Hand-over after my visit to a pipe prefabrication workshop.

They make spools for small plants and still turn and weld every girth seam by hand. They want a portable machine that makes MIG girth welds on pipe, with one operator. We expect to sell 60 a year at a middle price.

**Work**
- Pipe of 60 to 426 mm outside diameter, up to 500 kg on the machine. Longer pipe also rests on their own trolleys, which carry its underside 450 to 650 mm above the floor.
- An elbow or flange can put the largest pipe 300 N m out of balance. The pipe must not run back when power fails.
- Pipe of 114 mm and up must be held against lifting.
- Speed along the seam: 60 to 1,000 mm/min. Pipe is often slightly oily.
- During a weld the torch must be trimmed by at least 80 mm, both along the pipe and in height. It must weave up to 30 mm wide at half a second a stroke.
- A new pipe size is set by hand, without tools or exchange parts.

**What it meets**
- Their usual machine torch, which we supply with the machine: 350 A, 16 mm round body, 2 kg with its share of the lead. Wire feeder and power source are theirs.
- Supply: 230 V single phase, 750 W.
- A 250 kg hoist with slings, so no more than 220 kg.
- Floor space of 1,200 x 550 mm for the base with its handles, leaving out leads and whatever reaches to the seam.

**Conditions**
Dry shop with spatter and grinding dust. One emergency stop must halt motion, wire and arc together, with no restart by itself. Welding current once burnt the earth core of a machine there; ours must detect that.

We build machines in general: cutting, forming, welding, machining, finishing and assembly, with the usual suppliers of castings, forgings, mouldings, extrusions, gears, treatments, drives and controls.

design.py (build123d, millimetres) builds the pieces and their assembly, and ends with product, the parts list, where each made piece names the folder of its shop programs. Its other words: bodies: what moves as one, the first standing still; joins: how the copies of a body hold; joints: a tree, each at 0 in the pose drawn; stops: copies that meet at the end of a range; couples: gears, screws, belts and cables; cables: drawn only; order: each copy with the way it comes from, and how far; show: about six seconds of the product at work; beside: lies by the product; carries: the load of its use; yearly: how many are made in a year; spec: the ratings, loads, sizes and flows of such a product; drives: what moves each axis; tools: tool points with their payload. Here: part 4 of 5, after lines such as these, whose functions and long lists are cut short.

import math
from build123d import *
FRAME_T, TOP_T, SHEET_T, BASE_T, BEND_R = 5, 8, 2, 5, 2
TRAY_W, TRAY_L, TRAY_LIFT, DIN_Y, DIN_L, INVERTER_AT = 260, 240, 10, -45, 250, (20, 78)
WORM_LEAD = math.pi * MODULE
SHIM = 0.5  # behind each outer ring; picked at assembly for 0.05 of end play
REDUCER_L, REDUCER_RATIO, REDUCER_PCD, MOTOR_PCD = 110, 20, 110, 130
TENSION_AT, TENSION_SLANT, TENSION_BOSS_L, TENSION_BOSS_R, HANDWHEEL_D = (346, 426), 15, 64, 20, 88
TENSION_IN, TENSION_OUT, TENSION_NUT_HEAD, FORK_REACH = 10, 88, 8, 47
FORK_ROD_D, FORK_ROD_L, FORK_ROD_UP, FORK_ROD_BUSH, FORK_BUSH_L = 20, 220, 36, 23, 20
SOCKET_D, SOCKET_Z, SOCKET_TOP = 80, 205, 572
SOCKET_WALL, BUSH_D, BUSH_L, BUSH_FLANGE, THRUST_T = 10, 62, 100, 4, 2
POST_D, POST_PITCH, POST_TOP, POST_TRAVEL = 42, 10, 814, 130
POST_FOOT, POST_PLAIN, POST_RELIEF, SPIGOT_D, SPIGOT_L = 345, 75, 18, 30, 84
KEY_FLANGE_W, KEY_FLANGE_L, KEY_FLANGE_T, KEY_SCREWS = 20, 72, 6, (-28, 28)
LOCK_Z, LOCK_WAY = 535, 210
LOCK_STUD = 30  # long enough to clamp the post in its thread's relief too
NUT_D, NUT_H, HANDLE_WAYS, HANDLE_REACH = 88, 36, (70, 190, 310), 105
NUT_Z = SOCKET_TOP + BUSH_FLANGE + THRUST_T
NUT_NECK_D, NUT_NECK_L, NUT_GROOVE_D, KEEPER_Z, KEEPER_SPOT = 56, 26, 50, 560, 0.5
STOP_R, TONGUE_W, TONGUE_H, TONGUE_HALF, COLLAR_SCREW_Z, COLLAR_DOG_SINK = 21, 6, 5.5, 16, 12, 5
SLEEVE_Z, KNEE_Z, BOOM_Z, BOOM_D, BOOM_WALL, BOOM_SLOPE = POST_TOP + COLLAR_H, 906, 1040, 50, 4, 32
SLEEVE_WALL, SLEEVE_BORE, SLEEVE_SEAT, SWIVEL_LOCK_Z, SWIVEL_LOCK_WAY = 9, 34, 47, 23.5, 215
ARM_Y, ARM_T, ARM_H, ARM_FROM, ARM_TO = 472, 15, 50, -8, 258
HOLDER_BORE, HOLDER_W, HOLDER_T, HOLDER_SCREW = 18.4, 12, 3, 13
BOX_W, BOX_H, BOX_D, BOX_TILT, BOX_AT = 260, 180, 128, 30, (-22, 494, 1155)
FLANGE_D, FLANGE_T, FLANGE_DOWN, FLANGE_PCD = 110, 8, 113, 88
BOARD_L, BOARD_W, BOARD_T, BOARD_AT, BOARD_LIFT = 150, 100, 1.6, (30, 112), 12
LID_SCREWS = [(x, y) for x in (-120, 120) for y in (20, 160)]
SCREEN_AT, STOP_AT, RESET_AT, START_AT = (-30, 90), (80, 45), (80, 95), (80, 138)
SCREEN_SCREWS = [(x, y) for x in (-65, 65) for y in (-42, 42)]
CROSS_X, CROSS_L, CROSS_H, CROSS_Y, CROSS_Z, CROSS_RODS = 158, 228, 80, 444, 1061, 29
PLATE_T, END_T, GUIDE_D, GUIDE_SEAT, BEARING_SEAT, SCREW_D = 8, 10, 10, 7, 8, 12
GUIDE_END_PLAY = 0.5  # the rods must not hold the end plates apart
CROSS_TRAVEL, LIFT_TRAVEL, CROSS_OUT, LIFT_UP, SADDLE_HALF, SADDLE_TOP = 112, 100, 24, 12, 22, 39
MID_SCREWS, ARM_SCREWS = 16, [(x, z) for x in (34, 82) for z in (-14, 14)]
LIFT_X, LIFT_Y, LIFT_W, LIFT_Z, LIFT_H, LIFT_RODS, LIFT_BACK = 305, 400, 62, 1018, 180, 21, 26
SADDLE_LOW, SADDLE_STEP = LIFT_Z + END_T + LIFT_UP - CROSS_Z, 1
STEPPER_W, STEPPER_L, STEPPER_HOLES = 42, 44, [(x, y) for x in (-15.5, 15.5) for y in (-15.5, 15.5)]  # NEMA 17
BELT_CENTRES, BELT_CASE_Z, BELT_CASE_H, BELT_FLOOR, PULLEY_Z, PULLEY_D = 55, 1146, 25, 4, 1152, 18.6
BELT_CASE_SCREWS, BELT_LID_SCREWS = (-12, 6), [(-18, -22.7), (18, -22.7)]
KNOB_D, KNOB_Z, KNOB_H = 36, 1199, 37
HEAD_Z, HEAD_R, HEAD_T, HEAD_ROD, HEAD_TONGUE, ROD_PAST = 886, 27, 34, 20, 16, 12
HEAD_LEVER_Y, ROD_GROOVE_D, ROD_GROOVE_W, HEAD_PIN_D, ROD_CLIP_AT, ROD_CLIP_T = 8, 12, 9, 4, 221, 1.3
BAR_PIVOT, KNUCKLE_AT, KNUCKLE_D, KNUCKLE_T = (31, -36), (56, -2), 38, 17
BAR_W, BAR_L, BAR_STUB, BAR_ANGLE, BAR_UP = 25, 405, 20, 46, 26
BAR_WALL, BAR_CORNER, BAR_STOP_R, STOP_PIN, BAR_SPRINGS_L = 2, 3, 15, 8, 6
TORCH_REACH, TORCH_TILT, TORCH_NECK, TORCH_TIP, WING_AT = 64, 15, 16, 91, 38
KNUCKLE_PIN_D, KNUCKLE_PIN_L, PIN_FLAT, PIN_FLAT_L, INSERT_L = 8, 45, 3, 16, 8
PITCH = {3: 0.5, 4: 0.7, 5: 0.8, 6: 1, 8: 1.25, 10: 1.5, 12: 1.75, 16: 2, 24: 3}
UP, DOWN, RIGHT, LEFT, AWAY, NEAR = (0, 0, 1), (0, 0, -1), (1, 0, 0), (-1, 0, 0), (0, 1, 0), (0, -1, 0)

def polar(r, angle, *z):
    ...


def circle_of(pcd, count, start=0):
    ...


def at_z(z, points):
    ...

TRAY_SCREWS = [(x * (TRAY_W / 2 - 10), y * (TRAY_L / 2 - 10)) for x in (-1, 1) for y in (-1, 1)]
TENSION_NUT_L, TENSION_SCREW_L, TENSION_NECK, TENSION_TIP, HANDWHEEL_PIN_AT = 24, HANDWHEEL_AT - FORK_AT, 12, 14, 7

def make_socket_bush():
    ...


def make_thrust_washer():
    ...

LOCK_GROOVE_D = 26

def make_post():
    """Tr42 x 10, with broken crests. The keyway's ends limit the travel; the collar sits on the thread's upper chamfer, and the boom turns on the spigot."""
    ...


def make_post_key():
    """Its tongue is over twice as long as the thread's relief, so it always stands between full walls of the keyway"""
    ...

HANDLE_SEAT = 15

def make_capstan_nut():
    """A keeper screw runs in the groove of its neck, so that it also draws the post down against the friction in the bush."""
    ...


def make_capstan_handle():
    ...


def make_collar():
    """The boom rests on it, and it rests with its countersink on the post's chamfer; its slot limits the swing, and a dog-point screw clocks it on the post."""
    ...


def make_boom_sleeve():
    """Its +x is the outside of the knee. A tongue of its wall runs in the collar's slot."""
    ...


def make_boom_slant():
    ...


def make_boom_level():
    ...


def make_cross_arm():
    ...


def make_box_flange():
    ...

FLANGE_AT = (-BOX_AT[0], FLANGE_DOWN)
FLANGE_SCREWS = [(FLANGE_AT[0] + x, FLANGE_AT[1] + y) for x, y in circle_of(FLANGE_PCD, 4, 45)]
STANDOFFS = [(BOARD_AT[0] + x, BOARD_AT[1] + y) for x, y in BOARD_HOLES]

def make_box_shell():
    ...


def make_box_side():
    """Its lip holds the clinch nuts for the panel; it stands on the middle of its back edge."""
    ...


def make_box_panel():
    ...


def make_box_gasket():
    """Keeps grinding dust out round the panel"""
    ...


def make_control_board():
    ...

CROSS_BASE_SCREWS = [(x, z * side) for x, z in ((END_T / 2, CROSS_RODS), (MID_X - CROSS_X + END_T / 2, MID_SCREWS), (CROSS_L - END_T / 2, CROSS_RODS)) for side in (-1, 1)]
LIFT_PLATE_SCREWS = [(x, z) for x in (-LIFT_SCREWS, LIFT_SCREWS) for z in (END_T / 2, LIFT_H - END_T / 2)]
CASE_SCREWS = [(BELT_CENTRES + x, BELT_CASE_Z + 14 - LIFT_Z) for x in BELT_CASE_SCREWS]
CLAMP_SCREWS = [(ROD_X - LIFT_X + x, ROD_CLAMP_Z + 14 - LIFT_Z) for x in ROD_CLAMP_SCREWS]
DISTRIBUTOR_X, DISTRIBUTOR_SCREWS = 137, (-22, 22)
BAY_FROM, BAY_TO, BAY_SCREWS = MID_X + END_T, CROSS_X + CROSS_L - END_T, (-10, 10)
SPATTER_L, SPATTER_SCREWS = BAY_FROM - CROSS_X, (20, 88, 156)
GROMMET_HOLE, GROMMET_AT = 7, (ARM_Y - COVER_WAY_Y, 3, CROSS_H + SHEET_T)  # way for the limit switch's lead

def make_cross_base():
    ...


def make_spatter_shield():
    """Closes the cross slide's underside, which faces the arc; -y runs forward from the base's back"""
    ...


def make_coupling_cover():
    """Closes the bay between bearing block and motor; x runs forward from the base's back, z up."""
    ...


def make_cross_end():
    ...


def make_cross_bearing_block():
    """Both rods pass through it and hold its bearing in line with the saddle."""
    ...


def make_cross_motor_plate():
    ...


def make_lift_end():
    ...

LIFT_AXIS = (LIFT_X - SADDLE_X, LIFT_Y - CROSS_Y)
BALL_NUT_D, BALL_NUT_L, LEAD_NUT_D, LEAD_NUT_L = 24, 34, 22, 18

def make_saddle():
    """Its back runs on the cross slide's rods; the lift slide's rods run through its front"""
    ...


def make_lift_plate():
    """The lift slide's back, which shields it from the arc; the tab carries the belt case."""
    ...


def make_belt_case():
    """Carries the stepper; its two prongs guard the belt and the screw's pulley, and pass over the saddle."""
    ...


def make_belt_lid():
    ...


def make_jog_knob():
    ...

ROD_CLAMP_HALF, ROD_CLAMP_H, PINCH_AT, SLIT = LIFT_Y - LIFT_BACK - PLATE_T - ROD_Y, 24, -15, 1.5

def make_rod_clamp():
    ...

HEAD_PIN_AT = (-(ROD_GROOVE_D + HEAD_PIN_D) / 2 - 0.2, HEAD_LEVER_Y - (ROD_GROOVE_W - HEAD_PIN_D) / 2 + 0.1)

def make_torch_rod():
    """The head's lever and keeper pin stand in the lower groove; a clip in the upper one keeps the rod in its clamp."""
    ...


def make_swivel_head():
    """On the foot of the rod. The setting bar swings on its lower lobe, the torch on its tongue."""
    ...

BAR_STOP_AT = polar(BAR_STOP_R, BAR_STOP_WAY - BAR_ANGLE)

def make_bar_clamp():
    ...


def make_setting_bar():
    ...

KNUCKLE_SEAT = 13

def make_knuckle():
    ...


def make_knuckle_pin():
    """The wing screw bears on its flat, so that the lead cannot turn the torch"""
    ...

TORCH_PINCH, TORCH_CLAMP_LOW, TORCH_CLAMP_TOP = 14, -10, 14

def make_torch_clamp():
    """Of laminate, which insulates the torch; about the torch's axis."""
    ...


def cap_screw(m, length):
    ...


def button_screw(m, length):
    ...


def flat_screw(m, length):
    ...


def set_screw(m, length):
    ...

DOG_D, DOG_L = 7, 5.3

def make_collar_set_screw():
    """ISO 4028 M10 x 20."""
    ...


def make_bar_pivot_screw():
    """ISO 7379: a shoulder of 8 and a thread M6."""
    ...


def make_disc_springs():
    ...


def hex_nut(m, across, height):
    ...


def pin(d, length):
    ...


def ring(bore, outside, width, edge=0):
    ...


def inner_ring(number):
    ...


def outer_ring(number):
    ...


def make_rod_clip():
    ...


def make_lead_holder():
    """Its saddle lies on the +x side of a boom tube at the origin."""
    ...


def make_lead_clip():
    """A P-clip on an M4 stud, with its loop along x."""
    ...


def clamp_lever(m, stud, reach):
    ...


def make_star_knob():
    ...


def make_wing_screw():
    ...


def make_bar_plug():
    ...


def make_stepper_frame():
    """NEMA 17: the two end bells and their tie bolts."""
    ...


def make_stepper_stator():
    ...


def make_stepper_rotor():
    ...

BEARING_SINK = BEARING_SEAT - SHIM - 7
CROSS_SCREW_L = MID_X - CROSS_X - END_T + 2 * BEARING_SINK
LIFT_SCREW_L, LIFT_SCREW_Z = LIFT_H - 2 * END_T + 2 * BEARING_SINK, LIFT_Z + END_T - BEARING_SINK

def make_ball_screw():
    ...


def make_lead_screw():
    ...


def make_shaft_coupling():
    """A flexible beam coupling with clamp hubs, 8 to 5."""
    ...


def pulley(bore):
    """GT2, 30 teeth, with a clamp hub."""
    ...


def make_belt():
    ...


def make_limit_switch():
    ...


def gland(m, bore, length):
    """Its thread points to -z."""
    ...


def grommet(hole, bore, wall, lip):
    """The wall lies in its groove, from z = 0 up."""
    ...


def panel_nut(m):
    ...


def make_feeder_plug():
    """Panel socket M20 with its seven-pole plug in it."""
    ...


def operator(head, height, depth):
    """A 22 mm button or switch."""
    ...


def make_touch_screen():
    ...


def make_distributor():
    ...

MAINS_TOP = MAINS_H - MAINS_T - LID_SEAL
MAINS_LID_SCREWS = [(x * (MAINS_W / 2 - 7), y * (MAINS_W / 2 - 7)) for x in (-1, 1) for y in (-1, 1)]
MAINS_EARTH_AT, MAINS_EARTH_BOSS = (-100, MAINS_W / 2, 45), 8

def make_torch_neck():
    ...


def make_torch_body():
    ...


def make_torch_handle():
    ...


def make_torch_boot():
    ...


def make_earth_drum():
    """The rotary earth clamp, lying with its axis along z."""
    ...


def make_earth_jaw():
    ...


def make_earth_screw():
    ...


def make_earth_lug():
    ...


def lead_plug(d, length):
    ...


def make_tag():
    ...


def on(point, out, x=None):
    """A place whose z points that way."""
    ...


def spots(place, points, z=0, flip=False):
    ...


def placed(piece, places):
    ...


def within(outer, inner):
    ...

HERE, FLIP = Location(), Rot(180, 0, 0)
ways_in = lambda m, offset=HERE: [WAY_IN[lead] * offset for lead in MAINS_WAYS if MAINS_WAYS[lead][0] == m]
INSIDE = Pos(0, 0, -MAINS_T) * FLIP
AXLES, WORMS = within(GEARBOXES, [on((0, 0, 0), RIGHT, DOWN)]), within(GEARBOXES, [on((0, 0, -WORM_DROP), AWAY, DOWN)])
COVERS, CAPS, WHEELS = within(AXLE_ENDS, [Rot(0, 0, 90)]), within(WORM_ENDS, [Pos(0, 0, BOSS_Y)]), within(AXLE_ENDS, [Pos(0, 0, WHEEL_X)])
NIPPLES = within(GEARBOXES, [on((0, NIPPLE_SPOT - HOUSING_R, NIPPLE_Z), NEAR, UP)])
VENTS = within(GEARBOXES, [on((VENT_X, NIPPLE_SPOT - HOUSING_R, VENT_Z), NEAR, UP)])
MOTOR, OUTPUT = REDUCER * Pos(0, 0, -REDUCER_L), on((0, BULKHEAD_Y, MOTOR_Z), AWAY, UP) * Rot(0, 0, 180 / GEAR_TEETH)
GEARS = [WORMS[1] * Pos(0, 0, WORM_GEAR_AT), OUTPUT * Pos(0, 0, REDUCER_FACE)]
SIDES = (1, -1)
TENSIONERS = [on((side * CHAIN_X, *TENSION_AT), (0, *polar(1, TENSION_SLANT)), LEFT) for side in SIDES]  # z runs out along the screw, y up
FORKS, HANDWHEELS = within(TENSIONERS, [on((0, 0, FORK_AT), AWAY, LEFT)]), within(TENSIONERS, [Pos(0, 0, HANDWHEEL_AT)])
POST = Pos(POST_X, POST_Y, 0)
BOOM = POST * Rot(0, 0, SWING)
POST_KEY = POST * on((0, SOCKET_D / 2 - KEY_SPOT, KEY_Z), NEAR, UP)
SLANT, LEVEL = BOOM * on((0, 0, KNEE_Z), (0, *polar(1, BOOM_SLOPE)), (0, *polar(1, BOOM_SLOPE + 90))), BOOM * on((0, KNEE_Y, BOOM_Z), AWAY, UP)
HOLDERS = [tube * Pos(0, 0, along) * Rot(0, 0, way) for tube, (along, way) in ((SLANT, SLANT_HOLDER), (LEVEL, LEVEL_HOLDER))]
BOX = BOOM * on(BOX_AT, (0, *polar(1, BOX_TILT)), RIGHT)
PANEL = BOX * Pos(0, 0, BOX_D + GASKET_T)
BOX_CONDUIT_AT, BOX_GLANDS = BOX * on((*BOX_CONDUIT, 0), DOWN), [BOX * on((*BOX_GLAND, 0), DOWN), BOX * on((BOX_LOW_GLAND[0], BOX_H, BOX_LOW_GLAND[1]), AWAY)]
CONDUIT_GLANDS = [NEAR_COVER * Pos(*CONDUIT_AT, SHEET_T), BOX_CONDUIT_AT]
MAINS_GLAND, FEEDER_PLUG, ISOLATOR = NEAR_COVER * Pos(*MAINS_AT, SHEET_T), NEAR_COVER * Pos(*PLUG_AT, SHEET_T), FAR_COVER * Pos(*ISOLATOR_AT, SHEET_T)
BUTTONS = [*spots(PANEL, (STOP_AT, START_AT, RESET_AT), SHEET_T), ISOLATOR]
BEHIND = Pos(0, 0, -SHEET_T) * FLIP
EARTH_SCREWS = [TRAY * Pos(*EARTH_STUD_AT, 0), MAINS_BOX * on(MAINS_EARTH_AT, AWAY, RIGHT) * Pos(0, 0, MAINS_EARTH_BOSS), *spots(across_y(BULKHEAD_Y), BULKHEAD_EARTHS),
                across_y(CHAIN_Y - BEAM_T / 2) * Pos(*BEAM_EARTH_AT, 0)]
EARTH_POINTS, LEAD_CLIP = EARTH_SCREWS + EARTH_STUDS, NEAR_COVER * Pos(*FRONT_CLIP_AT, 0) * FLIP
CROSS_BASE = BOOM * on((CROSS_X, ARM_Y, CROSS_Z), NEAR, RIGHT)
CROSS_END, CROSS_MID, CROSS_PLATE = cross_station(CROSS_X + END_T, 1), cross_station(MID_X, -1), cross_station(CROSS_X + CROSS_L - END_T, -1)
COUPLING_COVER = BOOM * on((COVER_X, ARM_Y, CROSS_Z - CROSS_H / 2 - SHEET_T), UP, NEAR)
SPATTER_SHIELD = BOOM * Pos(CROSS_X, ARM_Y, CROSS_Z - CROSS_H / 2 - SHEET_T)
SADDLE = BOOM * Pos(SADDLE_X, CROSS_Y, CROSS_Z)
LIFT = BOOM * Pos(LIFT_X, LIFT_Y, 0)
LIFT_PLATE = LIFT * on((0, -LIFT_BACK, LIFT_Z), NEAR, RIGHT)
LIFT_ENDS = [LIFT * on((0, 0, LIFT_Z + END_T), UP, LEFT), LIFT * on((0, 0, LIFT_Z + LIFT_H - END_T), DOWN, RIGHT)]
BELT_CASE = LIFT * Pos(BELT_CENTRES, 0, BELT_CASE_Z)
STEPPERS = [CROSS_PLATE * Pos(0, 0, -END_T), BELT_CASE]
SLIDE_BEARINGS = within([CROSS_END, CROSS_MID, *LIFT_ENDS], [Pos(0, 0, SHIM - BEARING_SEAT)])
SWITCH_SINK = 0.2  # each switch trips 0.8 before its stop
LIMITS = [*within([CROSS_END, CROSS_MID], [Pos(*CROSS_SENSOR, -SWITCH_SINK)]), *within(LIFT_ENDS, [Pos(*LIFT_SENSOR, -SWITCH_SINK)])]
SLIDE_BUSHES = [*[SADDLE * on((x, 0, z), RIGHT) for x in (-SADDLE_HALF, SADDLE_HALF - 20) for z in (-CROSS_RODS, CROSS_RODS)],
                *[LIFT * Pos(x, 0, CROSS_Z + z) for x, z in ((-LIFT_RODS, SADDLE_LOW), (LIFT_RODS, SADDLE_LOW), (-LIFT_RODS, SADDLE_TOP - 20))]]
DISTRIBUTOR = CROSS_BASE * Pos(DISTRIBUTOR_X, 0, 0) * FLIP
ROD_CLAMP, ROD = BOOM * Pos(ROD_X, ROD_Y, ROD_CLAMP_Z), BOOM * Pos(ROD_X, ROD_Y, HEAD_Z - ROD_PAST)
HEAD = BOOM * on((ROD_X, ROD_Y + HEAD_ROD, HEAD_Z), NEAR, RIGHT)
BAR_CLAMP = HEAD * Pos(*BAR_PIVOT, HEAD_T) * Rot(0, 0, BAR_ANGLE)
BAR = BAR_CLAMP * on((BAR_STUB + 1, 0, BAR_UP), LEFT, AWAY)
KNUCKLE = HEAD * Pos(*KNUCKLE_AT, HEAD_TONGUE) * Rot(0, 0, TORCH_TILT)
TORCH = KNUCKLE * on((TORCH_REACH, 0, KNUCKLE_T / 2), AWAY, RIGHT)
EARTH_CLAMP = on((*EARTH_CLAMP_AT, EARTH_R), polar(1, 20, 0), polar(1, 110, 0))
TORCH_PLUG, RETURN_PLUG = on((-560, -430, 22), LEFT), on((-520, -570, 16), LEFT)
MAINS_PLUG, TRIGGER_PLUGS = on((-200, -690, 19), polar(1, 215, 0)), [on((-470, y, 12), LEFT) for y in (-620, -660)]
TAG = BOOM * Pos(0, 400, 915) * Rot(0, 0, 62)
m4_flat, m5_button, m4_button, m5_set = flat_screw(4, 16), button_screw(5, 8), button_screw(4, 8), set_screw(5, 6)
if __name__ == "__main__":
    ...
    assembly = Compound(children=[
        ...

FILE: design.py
        LEAD_CLIP * make_lead_clip(),  # Lead clip-1
        *placed(gland(25, 18, 16), CONDUIT_GLANDS),  # Conduit gland
        *placed(panel_nut(25), within(CONDUIT_GLANDS, [BEHIND])),  # Conduit nut
        *placed(gland(16, 8, 22), [MAINS_GLAND, *ways_in(16)]),  # Mains gland
        *placed(panel_nut(16), [MAINS_GLAND * BEHIND, *ways_in(16, INSIDE)]),  # Mains nut
        *placed(gland(20, 12, 22), ways_in(20)),  # Control gland
        *placed(panel_nut(20), ways_in(20, INSIDE)),  # Control nut
        FEEDER_PLUG * make_feeder_plug(),  # Feeder socket-1
        FEEDER_PLUG * BEHIND * panel_nut(20),  # Feeder nut-1
        ISOLATOR * operator(34, 28, 55),  # Isolator-1

        POST * Pos(0, 0, SOCKET_TOP) * make_socket_bush(),  # Socket bush-1
        POST * Pos(0, 0, SOCKET_TOP + BUSH_FLANGE) * make_thrust_washer(),  # Thrust washer-1
        POST_KEY * make_post_key(),  # Post key-1
        *placed(cap_screw(6, 12), spots(POST_KEY, [(x, 0) for x in KEY_SCREWS], -KEY_FLANGE_T, True)),  # Key screw
        POST * on((0, SOCKET_D / 2 - KEEPER_SPOT, KEEPER_Z), AWAY) * cap_screw(6, 14),  # Keeper screw-1
        POST * on(polar(POST_D / 2 + LOCK_STUD, LOCK_WAY, LOCK_Z), polar(1, LOCK_WAY, 0), UP) * clamp_lever(10, LOCK_STUD, 50),  # Post lever-1
        POST * Pos(0, 0, POST_FOOT) * Rot(0, 0, 90) * make_post(),  # Post-1
        POST * Pos(0, 0, NUT_Z) * Rot(0, 0, 90) * make_capstan_nut(),  # Capstan nut-1
        *placed(make_capstan_handle(), [POST * on(polar(NUT_D / 2 - HANDLE_SEAT, way, NUT_Z + NUT_H / 2), polar(1, way, 0)) for way in HANDLE_WAYS]),  # Capstan handle
        POST * Pos(0, 0, POST_TOP) * make_collar(),  # Collar-1
        POST * on((0, SPIGOT_D / 2 - COLLAR_DOG_SINK + 20, POST_TOP + COLLAR_SCREW_Z), AWAY) * make_collar_set_screw(),  # Collar set screw-1
        BOOM * Pos(0, 0, SLEEVE_Z) * Rot(0, 0, -90) * make_boom_sleeve(),  # Boom sleeve-1
        *placed(ring(SPIGOT_D + 0.02, SLEEVE_BORE, 15, 0.5), [BOOM * Pos(0, 0, SLEEVE_Z + z) for z in (SLEEVE_SEAT - 15, 0.5)]),  # Swivel bush
        BOOM * on(polar(LOCK_GROOVE_D / 2 + 20, SWIVEL_LOCK_WAY, SLEEVE_Z + SWIVEL_LOCK_Z), polar(1, SWIVEL_LOCK_WAY, 0), UP) * clamp_lever(10, 20, 60),  # Swivel lever-1
        SLANT * make_boom_slant(),  # Boom slant-1
        LEVEL * make_boom_level(),  # Boom level-1
        *placed(make_lead_holder(), HOLDERS),  # Lead holder
        *placed(m5_button, within(HOLDERS, [on((BOOM_D / 2 + HOLDER_T, 0, HOLDER_SCREW), RIGHT, UP)])),  # Holder screw
        BOOM * on((0, ARM_Y + ARM_T, CROSS_Z), NEAR, RIGHT) * make_cross_arm(),  # Cross arm-1
        BOX * Pos(*FLANGE_AT, -FLANGE_T) * make_box_flange(),  # Box flange-1

        BOX * make_box_shell(),  # Box shell-1
        *placed(make_box_side(), [BOX * on((side * BOX_W / 2, BOX_H / 2, SHEET_T), (-side, 0, 0), UP) for side in SIDES]),  # Box side
        *placed(button_screw(6, 10), spots(BOX, FLANGE_SCREWS, SHEET_T)),  # Box screw
        *placed(ring(3, 4.2, BOARD_LIFT), spots(BOX, STANDOFFS)),  # Standoff
        BOX * Pos(*BOARD_AT, BOARD_LIFT) * make_control_board(),  # Control board-1
        *placed(button_screw(3, 6), spots(BOX, STANDOFFS, BOARD_LIFT + BOARD_T)),  # Board screw
        BOX * Pos(0, 0, BOX_D) * make_box_gasket(),  # Box gasket-1
        PANEL * make_box_panel(),  # Box panel-1
        *placed(button_screw(4, 10), spots(PANEL, LID_SCREWS, SHEET_T)),  # Box panel screw
        PANEL * Pos(*SCREEN_AT, SHEET_T) * make_touch_screen(),  # Touch screen-1
        *placed(button_screw(3, 6), spots(PANEL * Pos(*SCREEN_AT), SCREEN_SCREWS, 0, True)),  # Screen screw
        BUTTONS[0] * operator(40, 30, 45),  # Emergency stop-1
        BUTTONS[1] * operator(23, 17, 40),  # Start button-1

        BUTTONS[2] * operator(23, 17, 40),  # Reset button-1
        *placed(panel_nut(22), within(BUTTONS, [BEHIND])),  # Button nut
        *placed(gland(12, 5, 16), BOX_GLANDS + ways_in(12)),  # Box gland
        *placed(panel_nut(12), within(BOX_GLANDS, [BEHIND]) + ways_in(12, INSIDE)),  # Box gland nut

        CROSS_BASE * make_cross_base(),  # Cross base-1
        *placed(flat_screw(6, 20), spots(CROSS_BASE, ARM_SCREWS, PLATE_T)),  # Arm screw
        *placed(m4_flat, spots(CROSS_BASE, CROSS_BASE_SCREWS, 0, True)),  # Cross screw
        CROSS_END * make_cross_end(),  # Cross end-1
        CROSS_MID * make_cross_bearing_block(),  # Cross bearing block-1
        CROSS_PLATE * make_cross_motor_plate(),  # Cross motor plate-1
        *placed(pin(GUIDE_D - 0.01, CROSS_L - 2 * (END_T - GUIDE_SEAT) - GUIDE_END_PLAY), spots(CROSS_END, [(-CROSS_RODS, 0), (CROSS_RODS, 0)], GUIDE_END_PLAY / 2 - GUIDE_SEAT)),  # Cross rod
        CROSS_END * Pos(0, 0, -BEARING_SINK) * make_ball_screw(),  # Ball screw-1
        SADDLE * on((SADDLE_HALF - BALL_NUT_L, 0, 0), RIGHT) * ring(SCREW_D + 0.1, BALL_NUT_D - 0.02, BALL_NUT_L),  # Ball nut-1
        CROSS_END * Pos(0, 0, CROSS_SCREW_L + 20) * make_shaft_coupling(),  # Shaft coupling-1
        *placed(outer_ring(608), SLIDE_BEARINGS),  # Slide bearing outer
        *placed(inner_ring(608), SLIDE_BEARINGS),  # Slide bearing inner
        *placed(ring(16, 21.9, SHIM), within(SLIDE_BEARINGS, [FLIP])),  # Slide shim
        *placed(make_limit_switch(), LIMITS),  # Limit switch
        *placed(hex_nut(5, 8, 2.5), within(LIMITS, [Pos(0, 0, SWITCH_SINK - END_T) * FLIP])),  # Switch nut
        *placed(make_stepper_frame(), STEPPERS),  # Stepper frame
        *placed(make_stepper_stator(), STEPPERS),  # Stepper stator
        *placed(make_stepper_rotor(), STEPPERS),  # Stepper rotor
        *placed(cap_screw(3, 14), spots(CROSS_PLATE, STEPPER_HOLES)),  # Cross motor screw
        COUPLING_COVER * make_coupling_cover(),  # Coupling cover-1
        COUPLING_COVER * Pos(*GROMMET_AT) * grommet(GROMMET_HOLE, 4, SHEET_T, 1),  # Grommet-1
        *placed(button_screw(3, 8), [p for z, flip in ((CROSS_H + 2 * SHEET_T, False), (0, True)) for p in spots(COUPLING_COVER, [(PLATE_T / 2, y) for y in BAY_SCREWS], z, flip)]),  # Coupling cover screw
        SPATTER_SHIELD * make_spatter_shield(),  # Spatter shield-1
        *placed(button_screw(3, 8), spots(SPATTER_SHIELD, [(x, -PLATE_T / 2) for x in SPATTER_SCREWS], 0, True)),  # Shield screw
        DISTRIBUTOR * make_distributor(),  # Distributor-1
        *placed(button_screw(4, 12), spots(DISTRIBUTOR, [(0, y) for y in DISTRIBUTOR_SCREWS], 4)),  # Distributor screw
        SADDLE * make_saddle(),  # Saddle-1
        *placed(ring(GUIDE_D + 0.03, 14, 20, 0.4), SLIDE_BUSHES),  # Slide bush
        SADDLE * on((5, BALL_NUT_D / 2 + 6, 0), AWAY) * m5_set,  # Ball nut set screw-1
        SADDLE * on((LIFT_AXIS[0], LIFT_AXIS[1] - LEAD_NUT_D / 2 - 10, SADDLE_STEP - LEAD_NUT_L / 2), NEAR) * set_screw(5, 10),  # Lead nut set screw-1
        LIFT * Pos(0, 0, CROSS_Z + SADDLE_STEP - LEAD_NUT_L) * ring(SCREW_D + 0.1, LEAD_NUT_D - 0.02, LEAD_NUT_L, 0.5),  # Lead nut-1
        LIFT * Pos(0, 0, LIFT_SCREW_Z) * make_lead_screw(),  # Lead screw-1
        LIFT_PLATE * make_lift_plate(),  # Lift plate-1
        *placed(make_lift_end(), LIFT_ENDS),  # Lift end
        *placed(m4_flat, spots(LIFT_PLATE, LIFT_PLATE_SCREWS, PLATE_T)),  # Lift screw
        *placed(ring(4.3, 12, 1.6), spots(LIFT_PLATE, CASE_SCREWS, PLATE_T)),  # Belt washer
        *placed(cap_screw(4, 16), spots(LIFT_PLATE, CASE_SCREWS, PLATE_T + 1.6)),  # Belt setting screw
        *placed(pin(GUIDE_D - 0.01, LIFT_H - 2 * (END_T - GUIDE_SEAT) - GUIDE_END_PLAY), spots(LIFT_ENDS[0], [(-LIFT_RODS, 0), (LIFT_RODS, 0)], GUIDE_END_PLAY / 2 - GUIDE_SEAT)),  # Lift rod
        BELT_CASE * make_belt_case(),  # Belt case-1
        BELT_CASE * Pos(0, 0, BELT_CASE_H) * make_belt_lid(),  # Belt lid-1
        *placed(button_screw(3, 8), spots(BELT_CASE, STEPPER_HOLES, BELT_FLOOR) + spots(BELT_CASE, BELT_LID_SCREWS, BELT_CASE_H + SHEET_T)),  # Belt case screw
        LIFT * Pos(0, 0, PULLEY_Z) * pulley(10),  # Screw pulley-1
        LIFT * Pos(BELT_CENTRES, 0, PULLEY_Z) * pulley(5),  # Motor pulley-1
        LIFT * Pos(0, 0, PULLEY_Z + 1.5) * make_belt(),  # Belt-1
        LIFT * Pos(0, 0, KNOB_Z) * make_jog_knob(),  # Jog knob-1
        LIFT * on((0, 9, KNOB_Z + 9), AWAY) * set_screw(4, 5),  # Knob set screw-1

        ROD_CLAMP * make_rod_clamp(),  # Rod clamp-1
        *placed(cap_screw(5, 35), spots(LIFT_PLATE, CLAMP_SCREWS, PLATE_T + 2 * ROD_CLAMP_HALF)),  # Rod clamp screw
        ROD_CLAMP * on((PINCH_AT, -ROD_CLAMP_HALF, ROD_CLAMP_H / 2), NEAR, DOWN) * clamp_lever(5, 25, 45),  # Rod lever-1
        ROD * make_torch_rod(),  # Torch rod-1
        ROD * Pos(0, 0, ROD_CLIP_AT + 0.025) * make_rod_clip(),  # Rod clip-1
        HEAD * make_swivel_head(),  # Swivel head-1
        HEAD * Pos(*HEAD_PIN_AT, HEAD_T - 32) * pin(HEAD_PIN_D, 32),  # Head pin-1
        HEAD * on((0, HEAD_LEVER_Y, HEAD_ROD - ROD_GROOVE_D / 2 - 16), DOWN, polar(1, 190, 0)) * clamp_lever(8, 16, 85),  # Head lever-1
        BAR_CLAMP * make_bar_clamp(),  # Bar clamp-1
        BAR_CLAMP * Pos(*BAR_STOP_AT, -5) * pin(STOP_PIN, 16),  # Stop pin-1
        HEAD * Pos(*BAR_PIVOT, -BAR_SPRINGS_L) * make_disc_springs(),  # Disc springs-1
        HEAD * Pos(*BAR_PIVOT, -BAR_SPRINGS_L) * FLIP * make_bar_pivot_screw(),  # Bar pivot screw-1
        BAR * make_setting_bar(),  # Setting bar-1
        *placed(make_bar_plug(), [BAR * FLIP, BAR * Pos(0, 0, BAR_L)]),  # Bar plug
        BAR_CLAMP * on((0, BAR_W / 2 + 12, BAR_UP), AWAY, LEFT) * clamp_lever(6, 12, 38),  # Bar lever-1
        KNUCKLE * make_knuckle(),  # Knuckle-1
        KNUCKLE * Pos(0, 0, KNUCKLE_T) * make_star_knob(),  # Star knob-1
        KNUCKLE * on((KNUCKLE_D / 2 - KNUCKLE_SEAT, 0, KNUCKLE_T / 2), RIGHT, AWAY) * make_knuckle_pin(),  # Knuckle pin-1
        TORCH * make_torch_clamp(),  # Torch clamp-1
        TORCH * Pos(WING_AT - TORCH_REACH, 0, TORCH_CLAMP_TOP) * FLIP * ring(5, 8, INSERT_L),  # Wing insert-1
        TORCH * Pos(WING_AT - TORCH_REACH, 0, PIN_FLAT + 12) * Rot(0, 0, 60) * make_wing_screw(),  # Wing screw-1
        TORCH * on((TORCH_PINCH, -12, 0), NEAR) * cap_screw(4, 22),  # Torch pinch screw-1
        TORCH * make_torch_neck(),  # Torch neck-1
        TORCH * make_torch_body(),  # Torch body-1
        TORCH * make_torch_handle(),  # Torch handle-1
        TORCH * make_torch_boot(),  # Torch boot-1

        EARTH_CLAMP * make_earth_drum(),  # Earth clamp drum-1
        EARTH_CLAMP * make_earth_jaw(),  # Earth clamp jaw-1
        EARTH_CLAMP * make_earth_screw(),  # Earth clamp screw-1
        EARTH_CLAMP * make_earth_lug(),  # Earth clamp lug-1
        TORCH_PLUG * lead_plug(44, 110),  # Torch plug-1
        RETURN_PLUG * lead_plug(32, 90),  # Return plug-1
        MAINS_PLUG * lead_plug(38, 75),  # Mains plug-1
        *placed(lead_plug(24, 60), TRIGGER_PLUGS),  # Trigger plug
        TAG * make_tag(),  # Tag-1
    ])


# ======================================================================== product
RED, BLUE, LIGHT_BLUE, YELLOW_ZINC, BLACK_ALU = "#dc1f38 paint", "#1c62c4 paint", "#5aaef0 paint", "#c8b45e brass", "#2c2c30 anodised"
S235, DC01, ALU = "mild steel S235", "steel DC01", "aluminium 6061-T6"
MADE = {
    (S235, RED): ["Left frame", "Right frame", "Near frame", "Far frame", "Top plate", "Bulkhead", "Spring beam", "Tray rail", "Foot", "Peg", "Peg pad", "Chain peg", "Socket"],
    (DC01, RED): ["Near cover", "Far cover"],
    (DC01, "#2f6ca8 paint"): ["Side panel"],
    (DC01, BLUE): ["Near hood", "Near hood side", "Far hood", "Coupling guard", "Box shell", "Box side", "Box panel"],
    (S235, BLUE): ["Near base", "Far base", "Far hood side", "Tensioner boss"],
    ("structural steel S355", BLUE): ["Anchor hook"],
    ("galvanised steel DX51D", "zinc steel"): ["Electrical plate"],
    ("cast iron", LIGHT_BLUE): ["Housing", "Side cover", "Worm cap"],
    ("alloy steel 42CrMo4", "steel"): ["Roller shaft"],
    ("alloy steel 42CrMo4", "blackened steel"): ["Double hook"],
    ("case-hardening steel 16MnCr5", "steel"): ["Pressure roller"],
    ("steel C45", "steel"): ["Spur gear", "Shaft spacer"],
    ("steel C45", "#77706c steel"): ["Post", "Post key"],
    ("steel C45", "zinc steel"): ["Tensioner screw", "Capstan handle"],
    (S235, "zinc steel"): ["Tensioner fork", "Guide tube", "Thrust washer"],
    ("cast iron", YELLOW_ZINC): ["Wheel"],
    (S235, YELLOW_ZINC): ["End washer", "Boom sleeve", "Boom slant", "Boom level", "Cross arm", "Box flange"],
    ("rubber NBR", "#a3625a rubber"): ["Tread"],
    ("phosphor bronze", "bronze"): ["Socket bush"],
    ("brass C360", "brass"): ["Capstan nut", "Collar", "Tensioner nut"],
    (ALU, BLACK_ALU): ["Cross base", "Cross end", "Cross bearing block", "Cross motor plate", "Saddle", "Lift plate", "Lift end", "Rod clamp"],
    (ALU, "aluminium"): ["Belt case", "Jog knob", "Swivel head", "Bar clamp", "Knuckle"],
    ("aluminium 5052-H32", "aluminium"): ["Belt lid"],
    ("aluminium 5052-H32", BLACK_ALU): ["Coupling cover", "Spatter shield"],
    ("aluminium 6063-T6", "#8b948c aluminium"): ["Setting bar"],
    ("stainless steel 303", "stainless steel"): ["Torch rod", "Knuckle pin"],
    ("phenolic laminate", "black plastic"): ["Torch clamp"],
    ("FR4", "green plastic"): ["Control board"],
}
STANDARD = {
    "ISO7380 M5x8": ["Panel screw", "End screw", "Tray screw", "Guard screw", "Holder screw"], "ISO7380 M5x10": ["Mains box screw"], "ISO7380 M4x8": ["Device screw"], "ISO7380 M4x10": ["Box panel screw"], "ISO7380 M4x12": ["Distributor screw"],
    "ISO7380 M6x10": ["Box screw"], "ISO7380 M3x6": ["Board screw", "Screen screw"], "ISO7380 M3x8": ["Belt case screw", "Coupling cover screw", "Shield screw"],
    "ISO4762 M10x25": ["Housing screw"], "ISO4762 M6x20": ["Cover screw"], "ISO4762 M6x16": ["Cap screw"], "ISO4762 M3x8": ["Encoder screw"], "ISO4762 M8x20": ["Reducer screw", "Motor screw"],
    "ISO4762 M3x14": ["Cross motor screw"], "ISO4762 M5x35": ["Rod clamp screw"], "ISO4762 M6x14": ["Keeper screw"], "ISO4762 M6x12": ["Key screw"], "ISO4762 M4x16": ["Belt setting screw"], "ISO4762 M4x22": ["Torch pinch screw"],
    "ISO10642 M12x30": ["Wheel screw"], "ISO10642 M6x12": ["Hood screw"], "ISO10642 M6x20": ["Arm screw"], "ISO10642 M4x16": ["Cross screw", "Lift screw"],
    "ISO4026 M6x12": ["Gear set screw"], "ISO4026 M8x10": ["Fork set screw"], "ISO4026 M5x6": ["Ball nut set screw"],
    "ISO4026 M5x10": ["Lead nut set screw"], "ISO4026 M4x5": ["Knob set screw"],
    "ISO2338 10x22": ["Peg pin"], "ISO2338 8x20": ["Housing dowel"], "ISO2338 12x36": ["Roller axle"], "ISO2338 8x16": ["Stop pin"],
    "ISO2338 4x30": ["Handwheel pin"], "ISO2338 4x32": ["Head pin"], "ISO2338 4x36": ["Fork pin"], "ISO7089 M8": ["Reducer washer"], "DIN6799 12": ["Rod clip"],
    "BEARING 608": ["Slide bearing outer", "Slide bearing inner"], "STANDOFF M3x12": ["Standoff"],
    "STUD M4x12": ["Earth stud"], "ISO4032 M4": ["Earth nut"], "ISO4035 M5x0.5": ["Switch nut"], "CLINCH M4": ["Clinch nut"],
}


def thread(male, d, start, end, pitch=None):
    return {"male": male, "d": d, "pitch": pitch or PITCH[d], "from": list(start), "to": list(end)}


def stud(d, length, pitch=None):
    return [thread(True, d, (0, 0, 0), (0, 0, -length), pitch)]


def tapped(d, depth, points, pitch=None):
    return [thread(False, d, (x, y, 0), (x, y, depth), pitch) for x, y in points]


def bought(name, finish, material, grams=None, **more):
    return {"bought": name, "finish": finish, "material": material, **({"grams": grams} if grams else {}), **more}


MOTOR_NAME, REDUCER_NAME = "three-phase motor 230 V 250 W 1400 rpm, IEC 71, with 24 V brake, separate fan and thermal switch", "planetary reducer 20:1, 60 N m, clamp hub 14"
STEPPER, ENCODER_NAME = "stepper motor NEMA 17, 24 V drive, 1.5 A, 0.45 N m", "hollow-shaft encoder 24 V, 1024 lines, bore 20, with clamp ring"
BALL_SCREW, LEAD_SCREW = "ball screw 12 x 10 with nut and wipers, ends machined", "lead screw Tr12 x 2 with bronze nut, ends machined"
WORM_BEARING, TIP_BEARING = "taper roller bearing 30204, 20 x 47 x 15.25", "thrust ball bearing F8-16M, 8 x 16 x 5"
MAINS_NAME = "sheet-steel enclosure 300 x 300 x 120, IP66, with sealed lid and fixing lugs"
TORCH_NAME, EARTH_NAME = "MIG machine torch 350 A with 3 m lead", "rotary earth clamp 400 A"
BLACK, GREY, MOTOR_PAINT = "black plastic", "light grey plastic", "#46607c paint"
pieces = {name: {"folder": name.lower().replace(" ", "_"), "material": material, "finish": finish} for (material, finish), names in MADE.items() for name in names}
pieces |= {name: {"bought": size} for size, names in STANDARD.items() for name in names}
pieces["Panel screw"]["finish"], pieces["End screw"]["finish"], pieces["Wheel screw"]["finish"] = "zinc steel", "zinc steel", YELLOW_ZINC
pieces["Tensioner boss"]["threads"] = tapped(24, TENSION_BOSS_L, [(0, 0)])
pieces["Tensioner nut"]["threads"] = [thread(True, 24, (0, 0, 6), (0, 0, TENSION_NUT_L)), thread(False, 16, (0, 0, -TENSION_NUT_HEAD), (0, 0, TENSION_NUT_L))]
pieces["Tensioner screw"]["threads"] = [thread(True, 16, (0, 0, 0.5), (0, 0, TENSION_SCREW_L))]
pieces |= {
    "Roller bearing outer": bought("ball bearing 6208-2RS, 40 x 80 x 18", "steel", "bearing steel 100Cr6", 240),
    "Roller bearing inner": bought("ball bearing 6208-2RS, 40 x 80 x 18", "steel", "bearing steel 100Cr6", 130),
    "Worm": bought("worm shaft of a matched worm gear set, centres 80, 40:1, module 3, 60 HRC, flanks and journals ground, ends machined", "steel", "case-hardening steel 16MnCr5"),
    "Worm wheel": bought("throated wheel of a matched worm gear set, centres 80, 40 teeth, module 3, bore 44 with keyway", "bronze", "phosphor bronze"),
    "Worm bearing outer": bought(WORM_BEARING, "steel", "bearing steel 100Cr6"), "Worm bearing inner": bought(WORM_BEARING, "steel", "bearing steel 100Cr6"),
    "Tip bearing outer": bought(TIP_BEARING, "steel", "bearing steel 100Cr6"), "Tip bearing inner": bought(TIP_BEARING, "steel", "bearing steel 100Cr6"),
    "Grease nipple": bought("angled grease nipple DIN 71412 C M6", "zinc steel", "free-cutting steel 11SMnPb30", threads=stud(6, 5.5)),
    "Relief valve": bought("gearbox pressure relief valve M6, opens at 0.2 bar", "zinc steel", "free-cutting steel 11SMnPb30", threads=stud(6, 5.5)),
    "Roller seal": bought("radial lip seal 40 x 56 x 8", "black rubber", "rubber NBR", 15),
    "Worm seal": bought("radial lip seal 20 x 35 x 7", "black rubber", "rubber NBR", 7),
    "Roller shim": bought("shim ring 70 x 80 x 0.5", "steel", DC01), "Worm shim": bought("shim ring DIN 988 37 x 47 x 0.5", "steel", DC01),
    "Slide shim": bought("shim ring DIN 988 16 x 22 x 0.5", "steel", DC01),
    "Worm coupling": bought("Oldham coupling 45 x 43, 50 N m, steel hubs 18 with keyways, bored disc", "blackened steel", "steel C45", 380),
    "Worm wheel key": bought("parallel key DIN 6885 A 12 x 8 x 36", "steel", "steel C45"),
    "Wheel key": bought("parallel key DIN 6885 A 10 x 8 x 25", "steel", "steel C45"),
    "Coupling key": bought("parallel key DIN 6885 A 6 x 6 x 16", "steel", "steel C45"),
    "Gear key": bought("parallel key DIN 6885 A 6 x 6 x 28", "steel", "steel C45"),
    "Encoder case": bought(ENCODER_NAME, BLACK, ALU, 130), "Encoder hub": bought(ENCODER_NAME, "steel", "stainless steel 303", 60),
    "Reducer case": bought(REDUCER_NAME, MOTOR_PAINT, "aluminium A380", 2400, threads=[
        *tapped(8, -16, circle_of(REDUCER_PCD, 4, 45)), *[thread(False, 8, (x, y, -REDUCER_L), (x, y, 16 - REDUCER_L)) for x, y in circle_of(MOTOR_PCD, 4, 45)]]),
    "Reducer input": bought(REDUCER_NAME, "steel", "case-hardening steel 16MnCr5", 170), "Reducer output": bought(REDUCER_NAME, "steel", "case-hardening steel 16MnCr5", 1600),
    "Motor stator": bought(MOTOR_NAME, MOTOR_PAINT, "aluminium A380", 4200), "Motor rotor": bought(MOTOR_NAME, "steel", "steel C45", 1600),
    "Motor brake": bought(MOTOR_NAME, "blackened steel", "steel C45", 1100), "Motor fan": bought(MOTOR_NAME, MOTOR_PAINT, DC01, 700),
    "Chain": bought("conveyor chain ISO 1977 M20, pitch 40, large rollers 25, 16 between its plates, 42 links", "#4c4844 steel", "steel C45"),
    "Rest pin": bought("spring pin ISO 8752 8 x 40", "blackened steel", "spring steel"),
    "Chain spring": bought("tension spring 8 x 44 x 245, 16 coils, 450 N initial tension, 56 N/mm, 1500 N", "blackened steel", "spring steel", 850),
    "Handwheel": bought("spoked handwheel 88, bore 12, cross hole 4", "chrome", "cast iron"),
    "Fork rod": bought("hardened chromed shaft 20 h6 x 220, with a flat", "chrome", "hardened shaft steel"),
    "Fork rod bush": bought("PTFE-lined plain bush 20 x 23 x 20", "bronze", "sintered bronze"),
    "Collar set screw": bought("dog-point set screw ISO 4028 M10 x 20, 45H", "blackened steel", "alloy steel 42CrMo4", threads=stud(10, 20 - DOG_L)),
    "Bar pivot screw": bought("shoulder screw ISO 7379 8 x 40, M6", "blackened steel", "alloy steel 42CrMo4", threads=[thread(True, 6, (0, 0, -40), (0, 0, -51))]),
    "Disc springs": bought("eight disc springs DIN 2093 B 16 in series, free length 8.4, 380 N at 6", "blackened steel", "spring steel"),
    "Belt washer": bought("heavy washer DIN 7349 4.3 x 12 x 1.6", "zinc steel", DC01),
    "Roller bush": bought("plain bush 12 x 14 x 15", "bronze", "sintered bronze"),
    "Swivel bush": bought("plain bush 30 x 34 x 15", "bronze", "sintered bronze"),
    "Slide bush": bought("plain bush 10 x 14 x 20", "bronze", "sintered bronze"),
    "Cross rod": bought("hardened chromed shaft 10 h6 x 221.5 +-0.1", "chrome", "hardened shaft steel"),
    "Lift rod": bought("hardened chromed shaft 10 h6 x 173.5 +-0.1", "chrome", "hardened shaft steel"),
    "Ball screw": bought(BALL_SCREW, "steel", "bearing steel 100Cr6"), "Ball nut": bought(BALL_SCREW, "steel", "bearing steel 100Cr6"),
    "Lead screw": bought(LEAD_SCREW, "steel", "steel C45"), "Lead nut": bought(LEAD_SCREW, "bronze", "phosphor bronze"),
    "Shaft coupling": bought("flexible beam coupling 19 x 25, clamp hubs 8 and 5", "aluminium", ALU),
    "Screw pulley": bought("timing pulley GT2, 30 teeth, clamp hub 10", "aluminium", ALU), "Motor pulley": bought("timing pulley GT2, 30 teeth, clamp hub 5", "aluminium", ALU),
    "Belt": bought("timing belt GT2 170 x 6", "black rubber", "rubber CR"),
    "Stepper frame": bought(STEPPER, "aluminium", "aluminium A380", 80, threads=tapped(3, -5, STEPPER_HOLES)),
    "Stepper stator": bought(STEPPER, "#2a2a2e paint", "electrical steel M400-50A", 170), "Stepper rotor": bought(STEPPER, "steel", "steel C45", 70),
    "Limit switch": bought("inductive proximity switch M5 x 0.5, 24 V, PNP, flush, 1 mm on any metal", "stainless steel", "stainless steel 303", threads=stud(5, 22, 0.5)),
    "Post lever": bought("adjustable clamp lever M10 x 30, brass tip", BLACK, "zinc", 90, threads=stud(10, LOCK_STUD)),
    "Swivel lever": bought("adjustable clamp lever M10 x 20", BLACK, "zinc", 90, threads=stud(10, 20)),
    "Head lever": bought("adjustable clamp lever M8 x 16", BLACK, "zinc", 60, threads=stud(8, 16)),
    "Rod lever": bought("adjustable clamp lever M5 x 25", BLACK, "zinc", 20, threads=stud(5, 25)),
    "Bar lever": bought("adjustable clamp lever M6 x 12", "#7c2a2a plastic", "zinc", 25, threads=stud(6, 12)),
    "Star knob": bought("star knob 26, M6 x 30", "#66666c plastic", "PA6-GF30", 16, threads=stud(6, 30)),
    "Wing screw": bought("wing screw DIN 316 M5 x 12", "blackened steel", "cold-heading steel C10C", threads=stud(5, 12)),
    "Wing insert": bought("threaded insert M5 in M8 x 8", "brass", "brass C360", threads=[thread(male, d, (0, 0, 0), (0, 0, INSERT_L)) for male, d in ((True, 8), (False, 5))]),
    "Lead holder": bought("conduit holder 16 to 18 with hinged lid and saddle foot", BLACK, "PA6"), "Lead clip": bought("P-clip for a 3 mm lead, hole 4.3", BLACK, "PA6"),
    "Mains box": bought(MAINS_NAME, "light grey paint", DC01, threads=[
        *[thread(False, 5, (x, y, z), (x, y, z - 8.5)) for x, y, z in at_z(TRAY_LIFT, TRAY_SCREWS) + at_z(MAINS_TOP, MAINS_LID_SCREWS)],
        thread(False, 4, Vector(*MAINS_EARTH_AT) + Vector(0, MAINS_EARTH_BOSS, 0), MAINS_EARTH_AT)]),
    "Mains lid": bought(MAINS_NAME, "light grey paint", DC01),
    "Earth monitor": bought("current relay 24 V, AC and DC, bore 10 for the earth core, trips and latches at 10 A in 50 ms, with rail clip", GREY, "PA6 V0", 150),
    "Bar plug": bought("ribbed knock-in tube plug 25 x 25, aluminium", BLACK_ALU, ALU),  # the bar's tip lies beside the arc
    "DIN rail": bought("top-hat rail 35 x 7.5 x 250", "zinc steel", "galvanised steel DX51D"),
    "Breaker": bought("circuit breaker, two poles, 230 V C6 A, with rail clip", GREY, "PA6 V0", 220),
    "Contactor": bought("contactor 230 V 9 A, coil 24 V, with rail clip", GREY, "PA6 V0", 350),
    "Power supply": bought("power supply 230 V to 24 V 4 A 96 W, with rail clip", "#3a4a6a plastic", "PC V0", 420),
    "Terminal block": bought("terminal block, ten ways, with rail clip", "#8c8c90 plastic", "PA6 V0", 110),
    "Inverter": bought("base-plate frequency inverter 230 V 400 W with torque limit, brake relay, encoder input and RS-485", "#303236 plastic", "PC-ABS V0", 800),
    "Earth terminal": bought("ring terminal M4", "brass", "copper"), "Toothed washer": bought("toothed lock washer DIN 6798 A 4.3", "zinc steel", "spring steel"),
    "Conduit gland": bought("conduit gland M25 x 1.5", "chrome", "brass C360", 45, threads=stud(25, 9, 1.5)),
    "Conduit nut": bought("lock nut M25 x 1.5", "chrome", "brass C360", threads=tapped(25, 4, [(0, 0)], 1.5)),
    "Mains gland": bought("cable gland M16 x 1.5", "#404040 plastic", "PA6", threads=stud(16, 9, 1.5)),
    "Mains nut": bought("lock nut M16 x 1.5", BLACK, "PA6", threads=tapped(16, 4, [(0, 0)], 1.5)),
    "Control gland": bought("cable gland M20 x 1.5", "#404040 plastic", "PA6", threads=stud(20, 9, 1.5)),
    "Control nut": bought("lock nut M20 x 1.5", BLACK, "PA6", threads=tapped(20, 4, [(0, 0)], 1.5)),
    "Grommet": bought("cable grommet 4 x 7 for 2 mm sheet", "black rubber", "rubber NBR"), "Deck grommet": bought("cable grommet 16 x 24 for 8 mm plate", "black rubber", "rubber NBR"),
    "Box gland": bought("cable gland M12 x 1.5", "#8c8c90 plastic", "PA6", threads=stud(12, 9, 1.5)),
    "Box gasket": bought("gasket 260 x 180 x 2, cut from NBR sheet", "black rubber", "rubber NBR"),
    "Box gland nut": bought("lock nut M12 x 1.5", BLACK, "PA6", threads=tapped(12, 4, [(0, 0)], 1.5)),
    "Feeder socket": bought("circular connector M20, seven poles, keyed", "#8e8e8a aluminium", "zinc", 70, threads=stud(20, 14, 1)),
    "Feeder nut": bought("lock nut M20 x 1", "chrome", "brass C360", threads=tapped(20, 4, [(0, 0)], 1)),
    "Isolator": bought("rotary isolator switch 230 V 16 A, 22 mm, with a sealed back", "red plastic", "PA6 V0", 90, threads=stud(22, 14, 1)),
    "Emergency stop": bought("emergency stop button 24 V 6 A, two breaking contacts, 22 mm", "red plastic", "PA6 V0", 55, threads=stud(22, 14, 1)),
    "Start button": bought("push button 24 V, 22 mm", "green plastic", "PA6 V0", 30, threads=stud(22, 14, 1)),
    "Reset button": bought("push button 24 V 6 A, 22 mm", "blue plastic", "PA6 V0", 30, threads=stud(22, 14, 1)),
    "Button nut": bought("lock nut M22 x 1", BLACK, "PA6", threads=tapped(22, 4, [(0, 0)], 1)),
    "Touch screen": bought("touch screen 4.3 inch, 24 V 4 W, RS-485", "#25272b plastic", "PC-ABS V0", 260, threads=tapped(3, 6, SCREEN_SCREWS)),
    "Distributor": bought("passive distributor box 24 V, five keyed sockets", BLACK, "PA6", 45),
    "Torch neck": bought(TORCH_NAME, "#b5a26e brass", "copper", 120), "Torch body": bought(TORCH_NAME, BLACK, "PA6-GF30", 50),
    "Torch handle": bought(TORCH_NAME, "#e0404e plastic", "PA6-GF30", 180), "Torch boot": bought(TORCH_NAME, "black rubber", "PA6", 40),
    "Earth clamp drum": bought(EARTH_NAME, "#3c3a3e plastic", "copper", 900), "Earth clamp jaw": bought(EARTH_NAME, "brass", "brass CW617N", 600),
    "Earth clamp screw": bought(EARTH_NAME, "blackened steel", "steel C45", 200), "Earth clamp lug": bought(EARTH_NAME, "brass", "brass CW617N", 150),
    "Torch plug": bought("Euro torch plug", BLACK, "PA6", 200), "Return plug": bought("welding cable plug 35-50", BLACK, "PA6", 130),
    "Mains plug": bought("mains plug 230 V 16 A with earth", BLACK, "PVC", 50), "Trigger plug": bought("circular plug, seven poles", "#8e8e8a aluminium", "zinc", 45),
    "Tag": bought("inspection tag on a lanyard", "white plastic", "PVC", 6),
}


def some(name, *numbers):
    return [f"{name}-{n}" for n in numbers]


def first(count, *names):
    return [copy for name in names for copy in some(name, *range(1, count + 1))]


def point(place, *at):
    return list((place * Pos(*at or (0, 0, 0))).position)


def way(place, direction=UP):
    return list((place * Pos(*direction)).position - place.position)


def put(copies, direction=None, travel=60, **more):
    return {"put": [copies] if isinstance(copies, str) else copies, **({"from": list(direction), "travel": travel} if direction else {}), **more}


def onto(copies, place, travel=60, direction=UP):
    """They come in along that place's z."""
    return put(copies, way(place, direction), travel)


def group(name, *steps):
    return {"group": name, "steps": list(steps)}


def back(direction):
    return [-v for v in direction]


def roller_body(k):
    ends = (2 * k + 1, 2 * k + 2)
    return [*[f"{name}-{k + 1}" for name in ("Roller shaft", "Shaft spacer", "Worm wheel", "Worm wheel key")],
            *[copy for name in ("Roller bearing inner", "Wheel key", "Wheel", "Tread", "End washer", "Wheel screw") for copy in some(name, *ends)]]


def bearing(kind, n):
    return [f"{kind} bearing outer-{n}", f"{kind} bearing inner-{n}"]


def stepper(n):
    return [f"Stepper {part}-{n}" for part in ("frame", "stator", "rotor")]


def gearbox_steps(k):
    """One bearing is pressed on the worm on the bench. The other would not pass under the wheel: it follows, with the worm's outer end on the anvil."""
    n, a, b, axle, worm = k + 1, 2 * k + 1, 2 * k + 2, way(AXLES[k]), way(WORMS[k])
    covers = [group(f"cover {e}", put(f"Side cover-{e}"), put(f"Roller seal-{e}", out, 30), put(f"Roller shim-{e}", back(out), 40)) for e, out in ((a, axle), (b, back(axle)))]
    caps = [group(f"cap {e}", put(f"Worm cap-{e}"), put(f"Worm seal-{e}", out, 30)) for e, out in ((a, worm), (b, back(worm)))]
    close = lambda e, out: [put(f"@cover {e}", out, 130), put(some("Cover screw", *range(6 * e - 5, 6 * e + 1)), out, 40)]
    cap = lambda e, out: [put(f"Worm shim-{e}", out, 130), put(f"@cap {e}", out, 130), put(some("Cap screw", *range(4 * e - 3, 4 * e + 1)), out, 40)]
    return [*covers, *caps,
            group(f"roller {n}", put(f"Roller shaft-{n}"), put(f"Worm wheel key-{n}", DOWN, 20), put(f"Worm wheel-{n}", back(axle), 170), put(f"Shaft spacer-{n}", back(axle), 130),
                  put(bearing("Roller", a), axle, 110), put(bearing("Roller", b), back(axle), 110)),
            group(f"worm {n}", put(f"Worm-{n}"), put(bearing("Worm", a), worm, 140)),
            group(f"gearbox {n}", put(f"Housing-{n}"), onto(f"Relief valve-{n}", VENTS[k], 20), onto(f"Grease nipple-{n}", NIPPLES[k], 20),
                  *close(a, axle), put(f"@roller {n}", back(axle), 220), *close(b, back(axle)),
                  put(f"@worm {n}", path=[[130 * v for v in worm], [90 * v for v in worm]], lead=WORM_LEAD, at=point(WORMS[k])), put(bearing("Worm", b), back(worm), 140),
                  *cap(a, worm), *cap(b, back(worm)), put(f"Coupling key-{n}", DOWN, 70))]


def wheel_steps(n):
    out = way(WHEELS[n - 1])
    return [group(f"wheel {n}", put(f"Wheel-{n}"), put(f"Tread-{n}", in_place="poured")), put(f"Wheel key-{n}", path=[[0, 0, -20], [110 * v for v in out]]),
            put(f"@wheel {n}", out, 90), put(f"End washer-{n}", out, 30), put(f"Wheel screw-{n}", out, 50)]


def tensioner_steps(n):
    """Screw, nut and fork are pinned together on the bench, and go into the boss before the wheels are in the way."""
    side, out = (SIDES[n - 1], 0, 0), way(TENSIONERS[n - 1])
    return [group(f"pressure roller {n}", put(f"Pressure roller-{n}"), put(f"Roller bush-{n}", side, 30)),
            group(f"fork {n}", put(f"Tensioner fork-{n}"), put(f"@pressure roller {n}", back(out), 50), put(f"Roller axle-{n}", side, 50)),
            group(f"guide {n}", put(f"Guide tube-{n}"), put(f"Fork rod bush-{2 * n - 1}", back(out), 30), put(f"Fork rod bush-{2 * n}", out, 30)),
            group(f"tensioner {n}", put(f"Tensioner screw-{n}"), put(f"Tensioner nut-{n}", out, 180), put(bearing("Tip", n), back(out), 10), put(f"@fork {n}", back(out), 30), put(f"Fork pin-{n}", side, 50)),
            put(f"@guide {n}", back(out), 70), put(f"@tensioner {n}", path=[[-100 * v for v in out], [80 * v for v in side]]),
            put(f"Fork rod-{n}", out, FORK_ROD_L + 5), onto(f"Fork set screw-{n}", FORKS[n - 1], 12, RIGHT), put(f"Handwheel-{n}", out, 40), put(f"Handwheel pin-{n}", side, 40)]


def gland_steps(body, nut, place):
    return [onto(body, place, 70), onto(nut, place, 60, DOWN)]


def earth_steps(n):
    """Washer and terminal on the nth earth point, under a screw, or on a cover's stud under a nut."""
    place, k = EARTH_POINTS[n - 1], n - len(EARTH_SCREWS)
    stack = [onto(f"{name}-{n}", place, 20) for name in ("Toothed washer", "Earth terminal")]
    return [onto(f"Earth stud-{k}", place, 20, DOWN), *stack, onto(f"Earth nut-{k}", place, 20)] if k > 0 else [*stack, onto(f"Device screw-{n + 4}", place, 20)]


def way_in_steps(m, body, nut, start):
    return [step for k, place in enumerate(ways_in(m), start) for step in gland_steps(f"{body}-{k}", f"{nut}-{k}", place)]


TORCH_PARTS = first(1, "Torch neck", "Torch body", "Torch handle", "Torch boot")
EARTH_PARTS = first(1, "Earth clamp drum", "Earth clamp jaw", "Earth clamp screw", "Earth clamp lug")
SLIDE_END_PLATES = ["Cross end-1", "Cross bearing block-1", *first(2, "Lift end")]
PLUGS = [*first(1, "Torch plug", "Return plug", "Mains plug"), *first(2, "Trigger plug")]
OUT, IN, FORE, AFT = way(BOOM, RIGHT), way(BOOM, LEFT), way(BOOM, AWAY), way(BOOM, NEAR)

# Screws that turn or shake (wheels, gears, set screws, bar pivot) and the tensioner nuts are set with threadlocker.
order = [
    # the stand, welded
    group("deck", put("Top plate-1"), put("Bulkhead-1", DOWN, 100)),
    put("Left frame-1"), put("@deck", RIGHT, 330), put(["Near frame-1", "Far frame-1", "Spring beam-1", *first(2, "Tray rail")], RIGHT, 330),
    put("Right frame-1", RIGHT), put("Socket-1", UP, 150), put(first(2, "Peg pad"), RIGHT), put("Peg pad-3", LEFT),
    put([*some("Foot", 1, 3), *some("Peg", 1, 2)], RIGHT), put([*some("Foot", 2, 4), *some("Peg", 3, 4)], LEFT), put(first(2, "Chain peg"), AWAY),

    put(first(4, "Peg pin"), DOWN, 30), put("Socket bush-1", UP, 120),
    # the roller drive; each gearbox goes on by itself and is dowelled where it stands
    *gearbox_steps(0), *gearbox_steps(1),
    put("@gearbox 2", UP, 100), put("Worm coupling-1", NEAR, 40), put("@gearbox 1", path=[[0, -30, 0], [0, 0, 260]]),
    *[put(copies, path=[[0, 0, -100], [260, 0, 0]]) for copies in (first(4, "Housing dowel"), first(8, "Housing screw"))], put("Coupling guard-1", UP, 260), put(first(2, "Guard screw"), UP, 20),
    group("gearmotor", put(first(1, "Reducer case", "Reducer input", "Reducer output")), put(first(1, "Motor stator", "Motor rotor", "Motor brake", "Motor fan"), NEAR, 40),
          *[put(f"Motor screw-{k + 1}", path=[[0, -24, 0], way(MOTOR, polar(40, 45 + 90 * k, 0))]) for k in range(4)]),
    put("@gearmotor", path=[[0, -60, 0], [0, 0, -94], [300, 0, 0]]), put(first(4, "Reducer washer"), AWAY, 30), put(first(4, "Reducer screw"), AWAY, 30),
    put("Gear key-2", path=[way(OUTPUT, (10, 0, 0)), [0, 44, 0], [0, 0, 200]]), put("Spur gear-2", path=[[0, 44, 0], [0, 0, 200]]), onto("Gear set screw-2", GEARS[1], 30, AWAY),
    put("Gear key-1", DOWN, 12), put("Spur gear-1", AWAY, 44), onto("Gear set screw-1", GEARS[0], 30, AWAY),
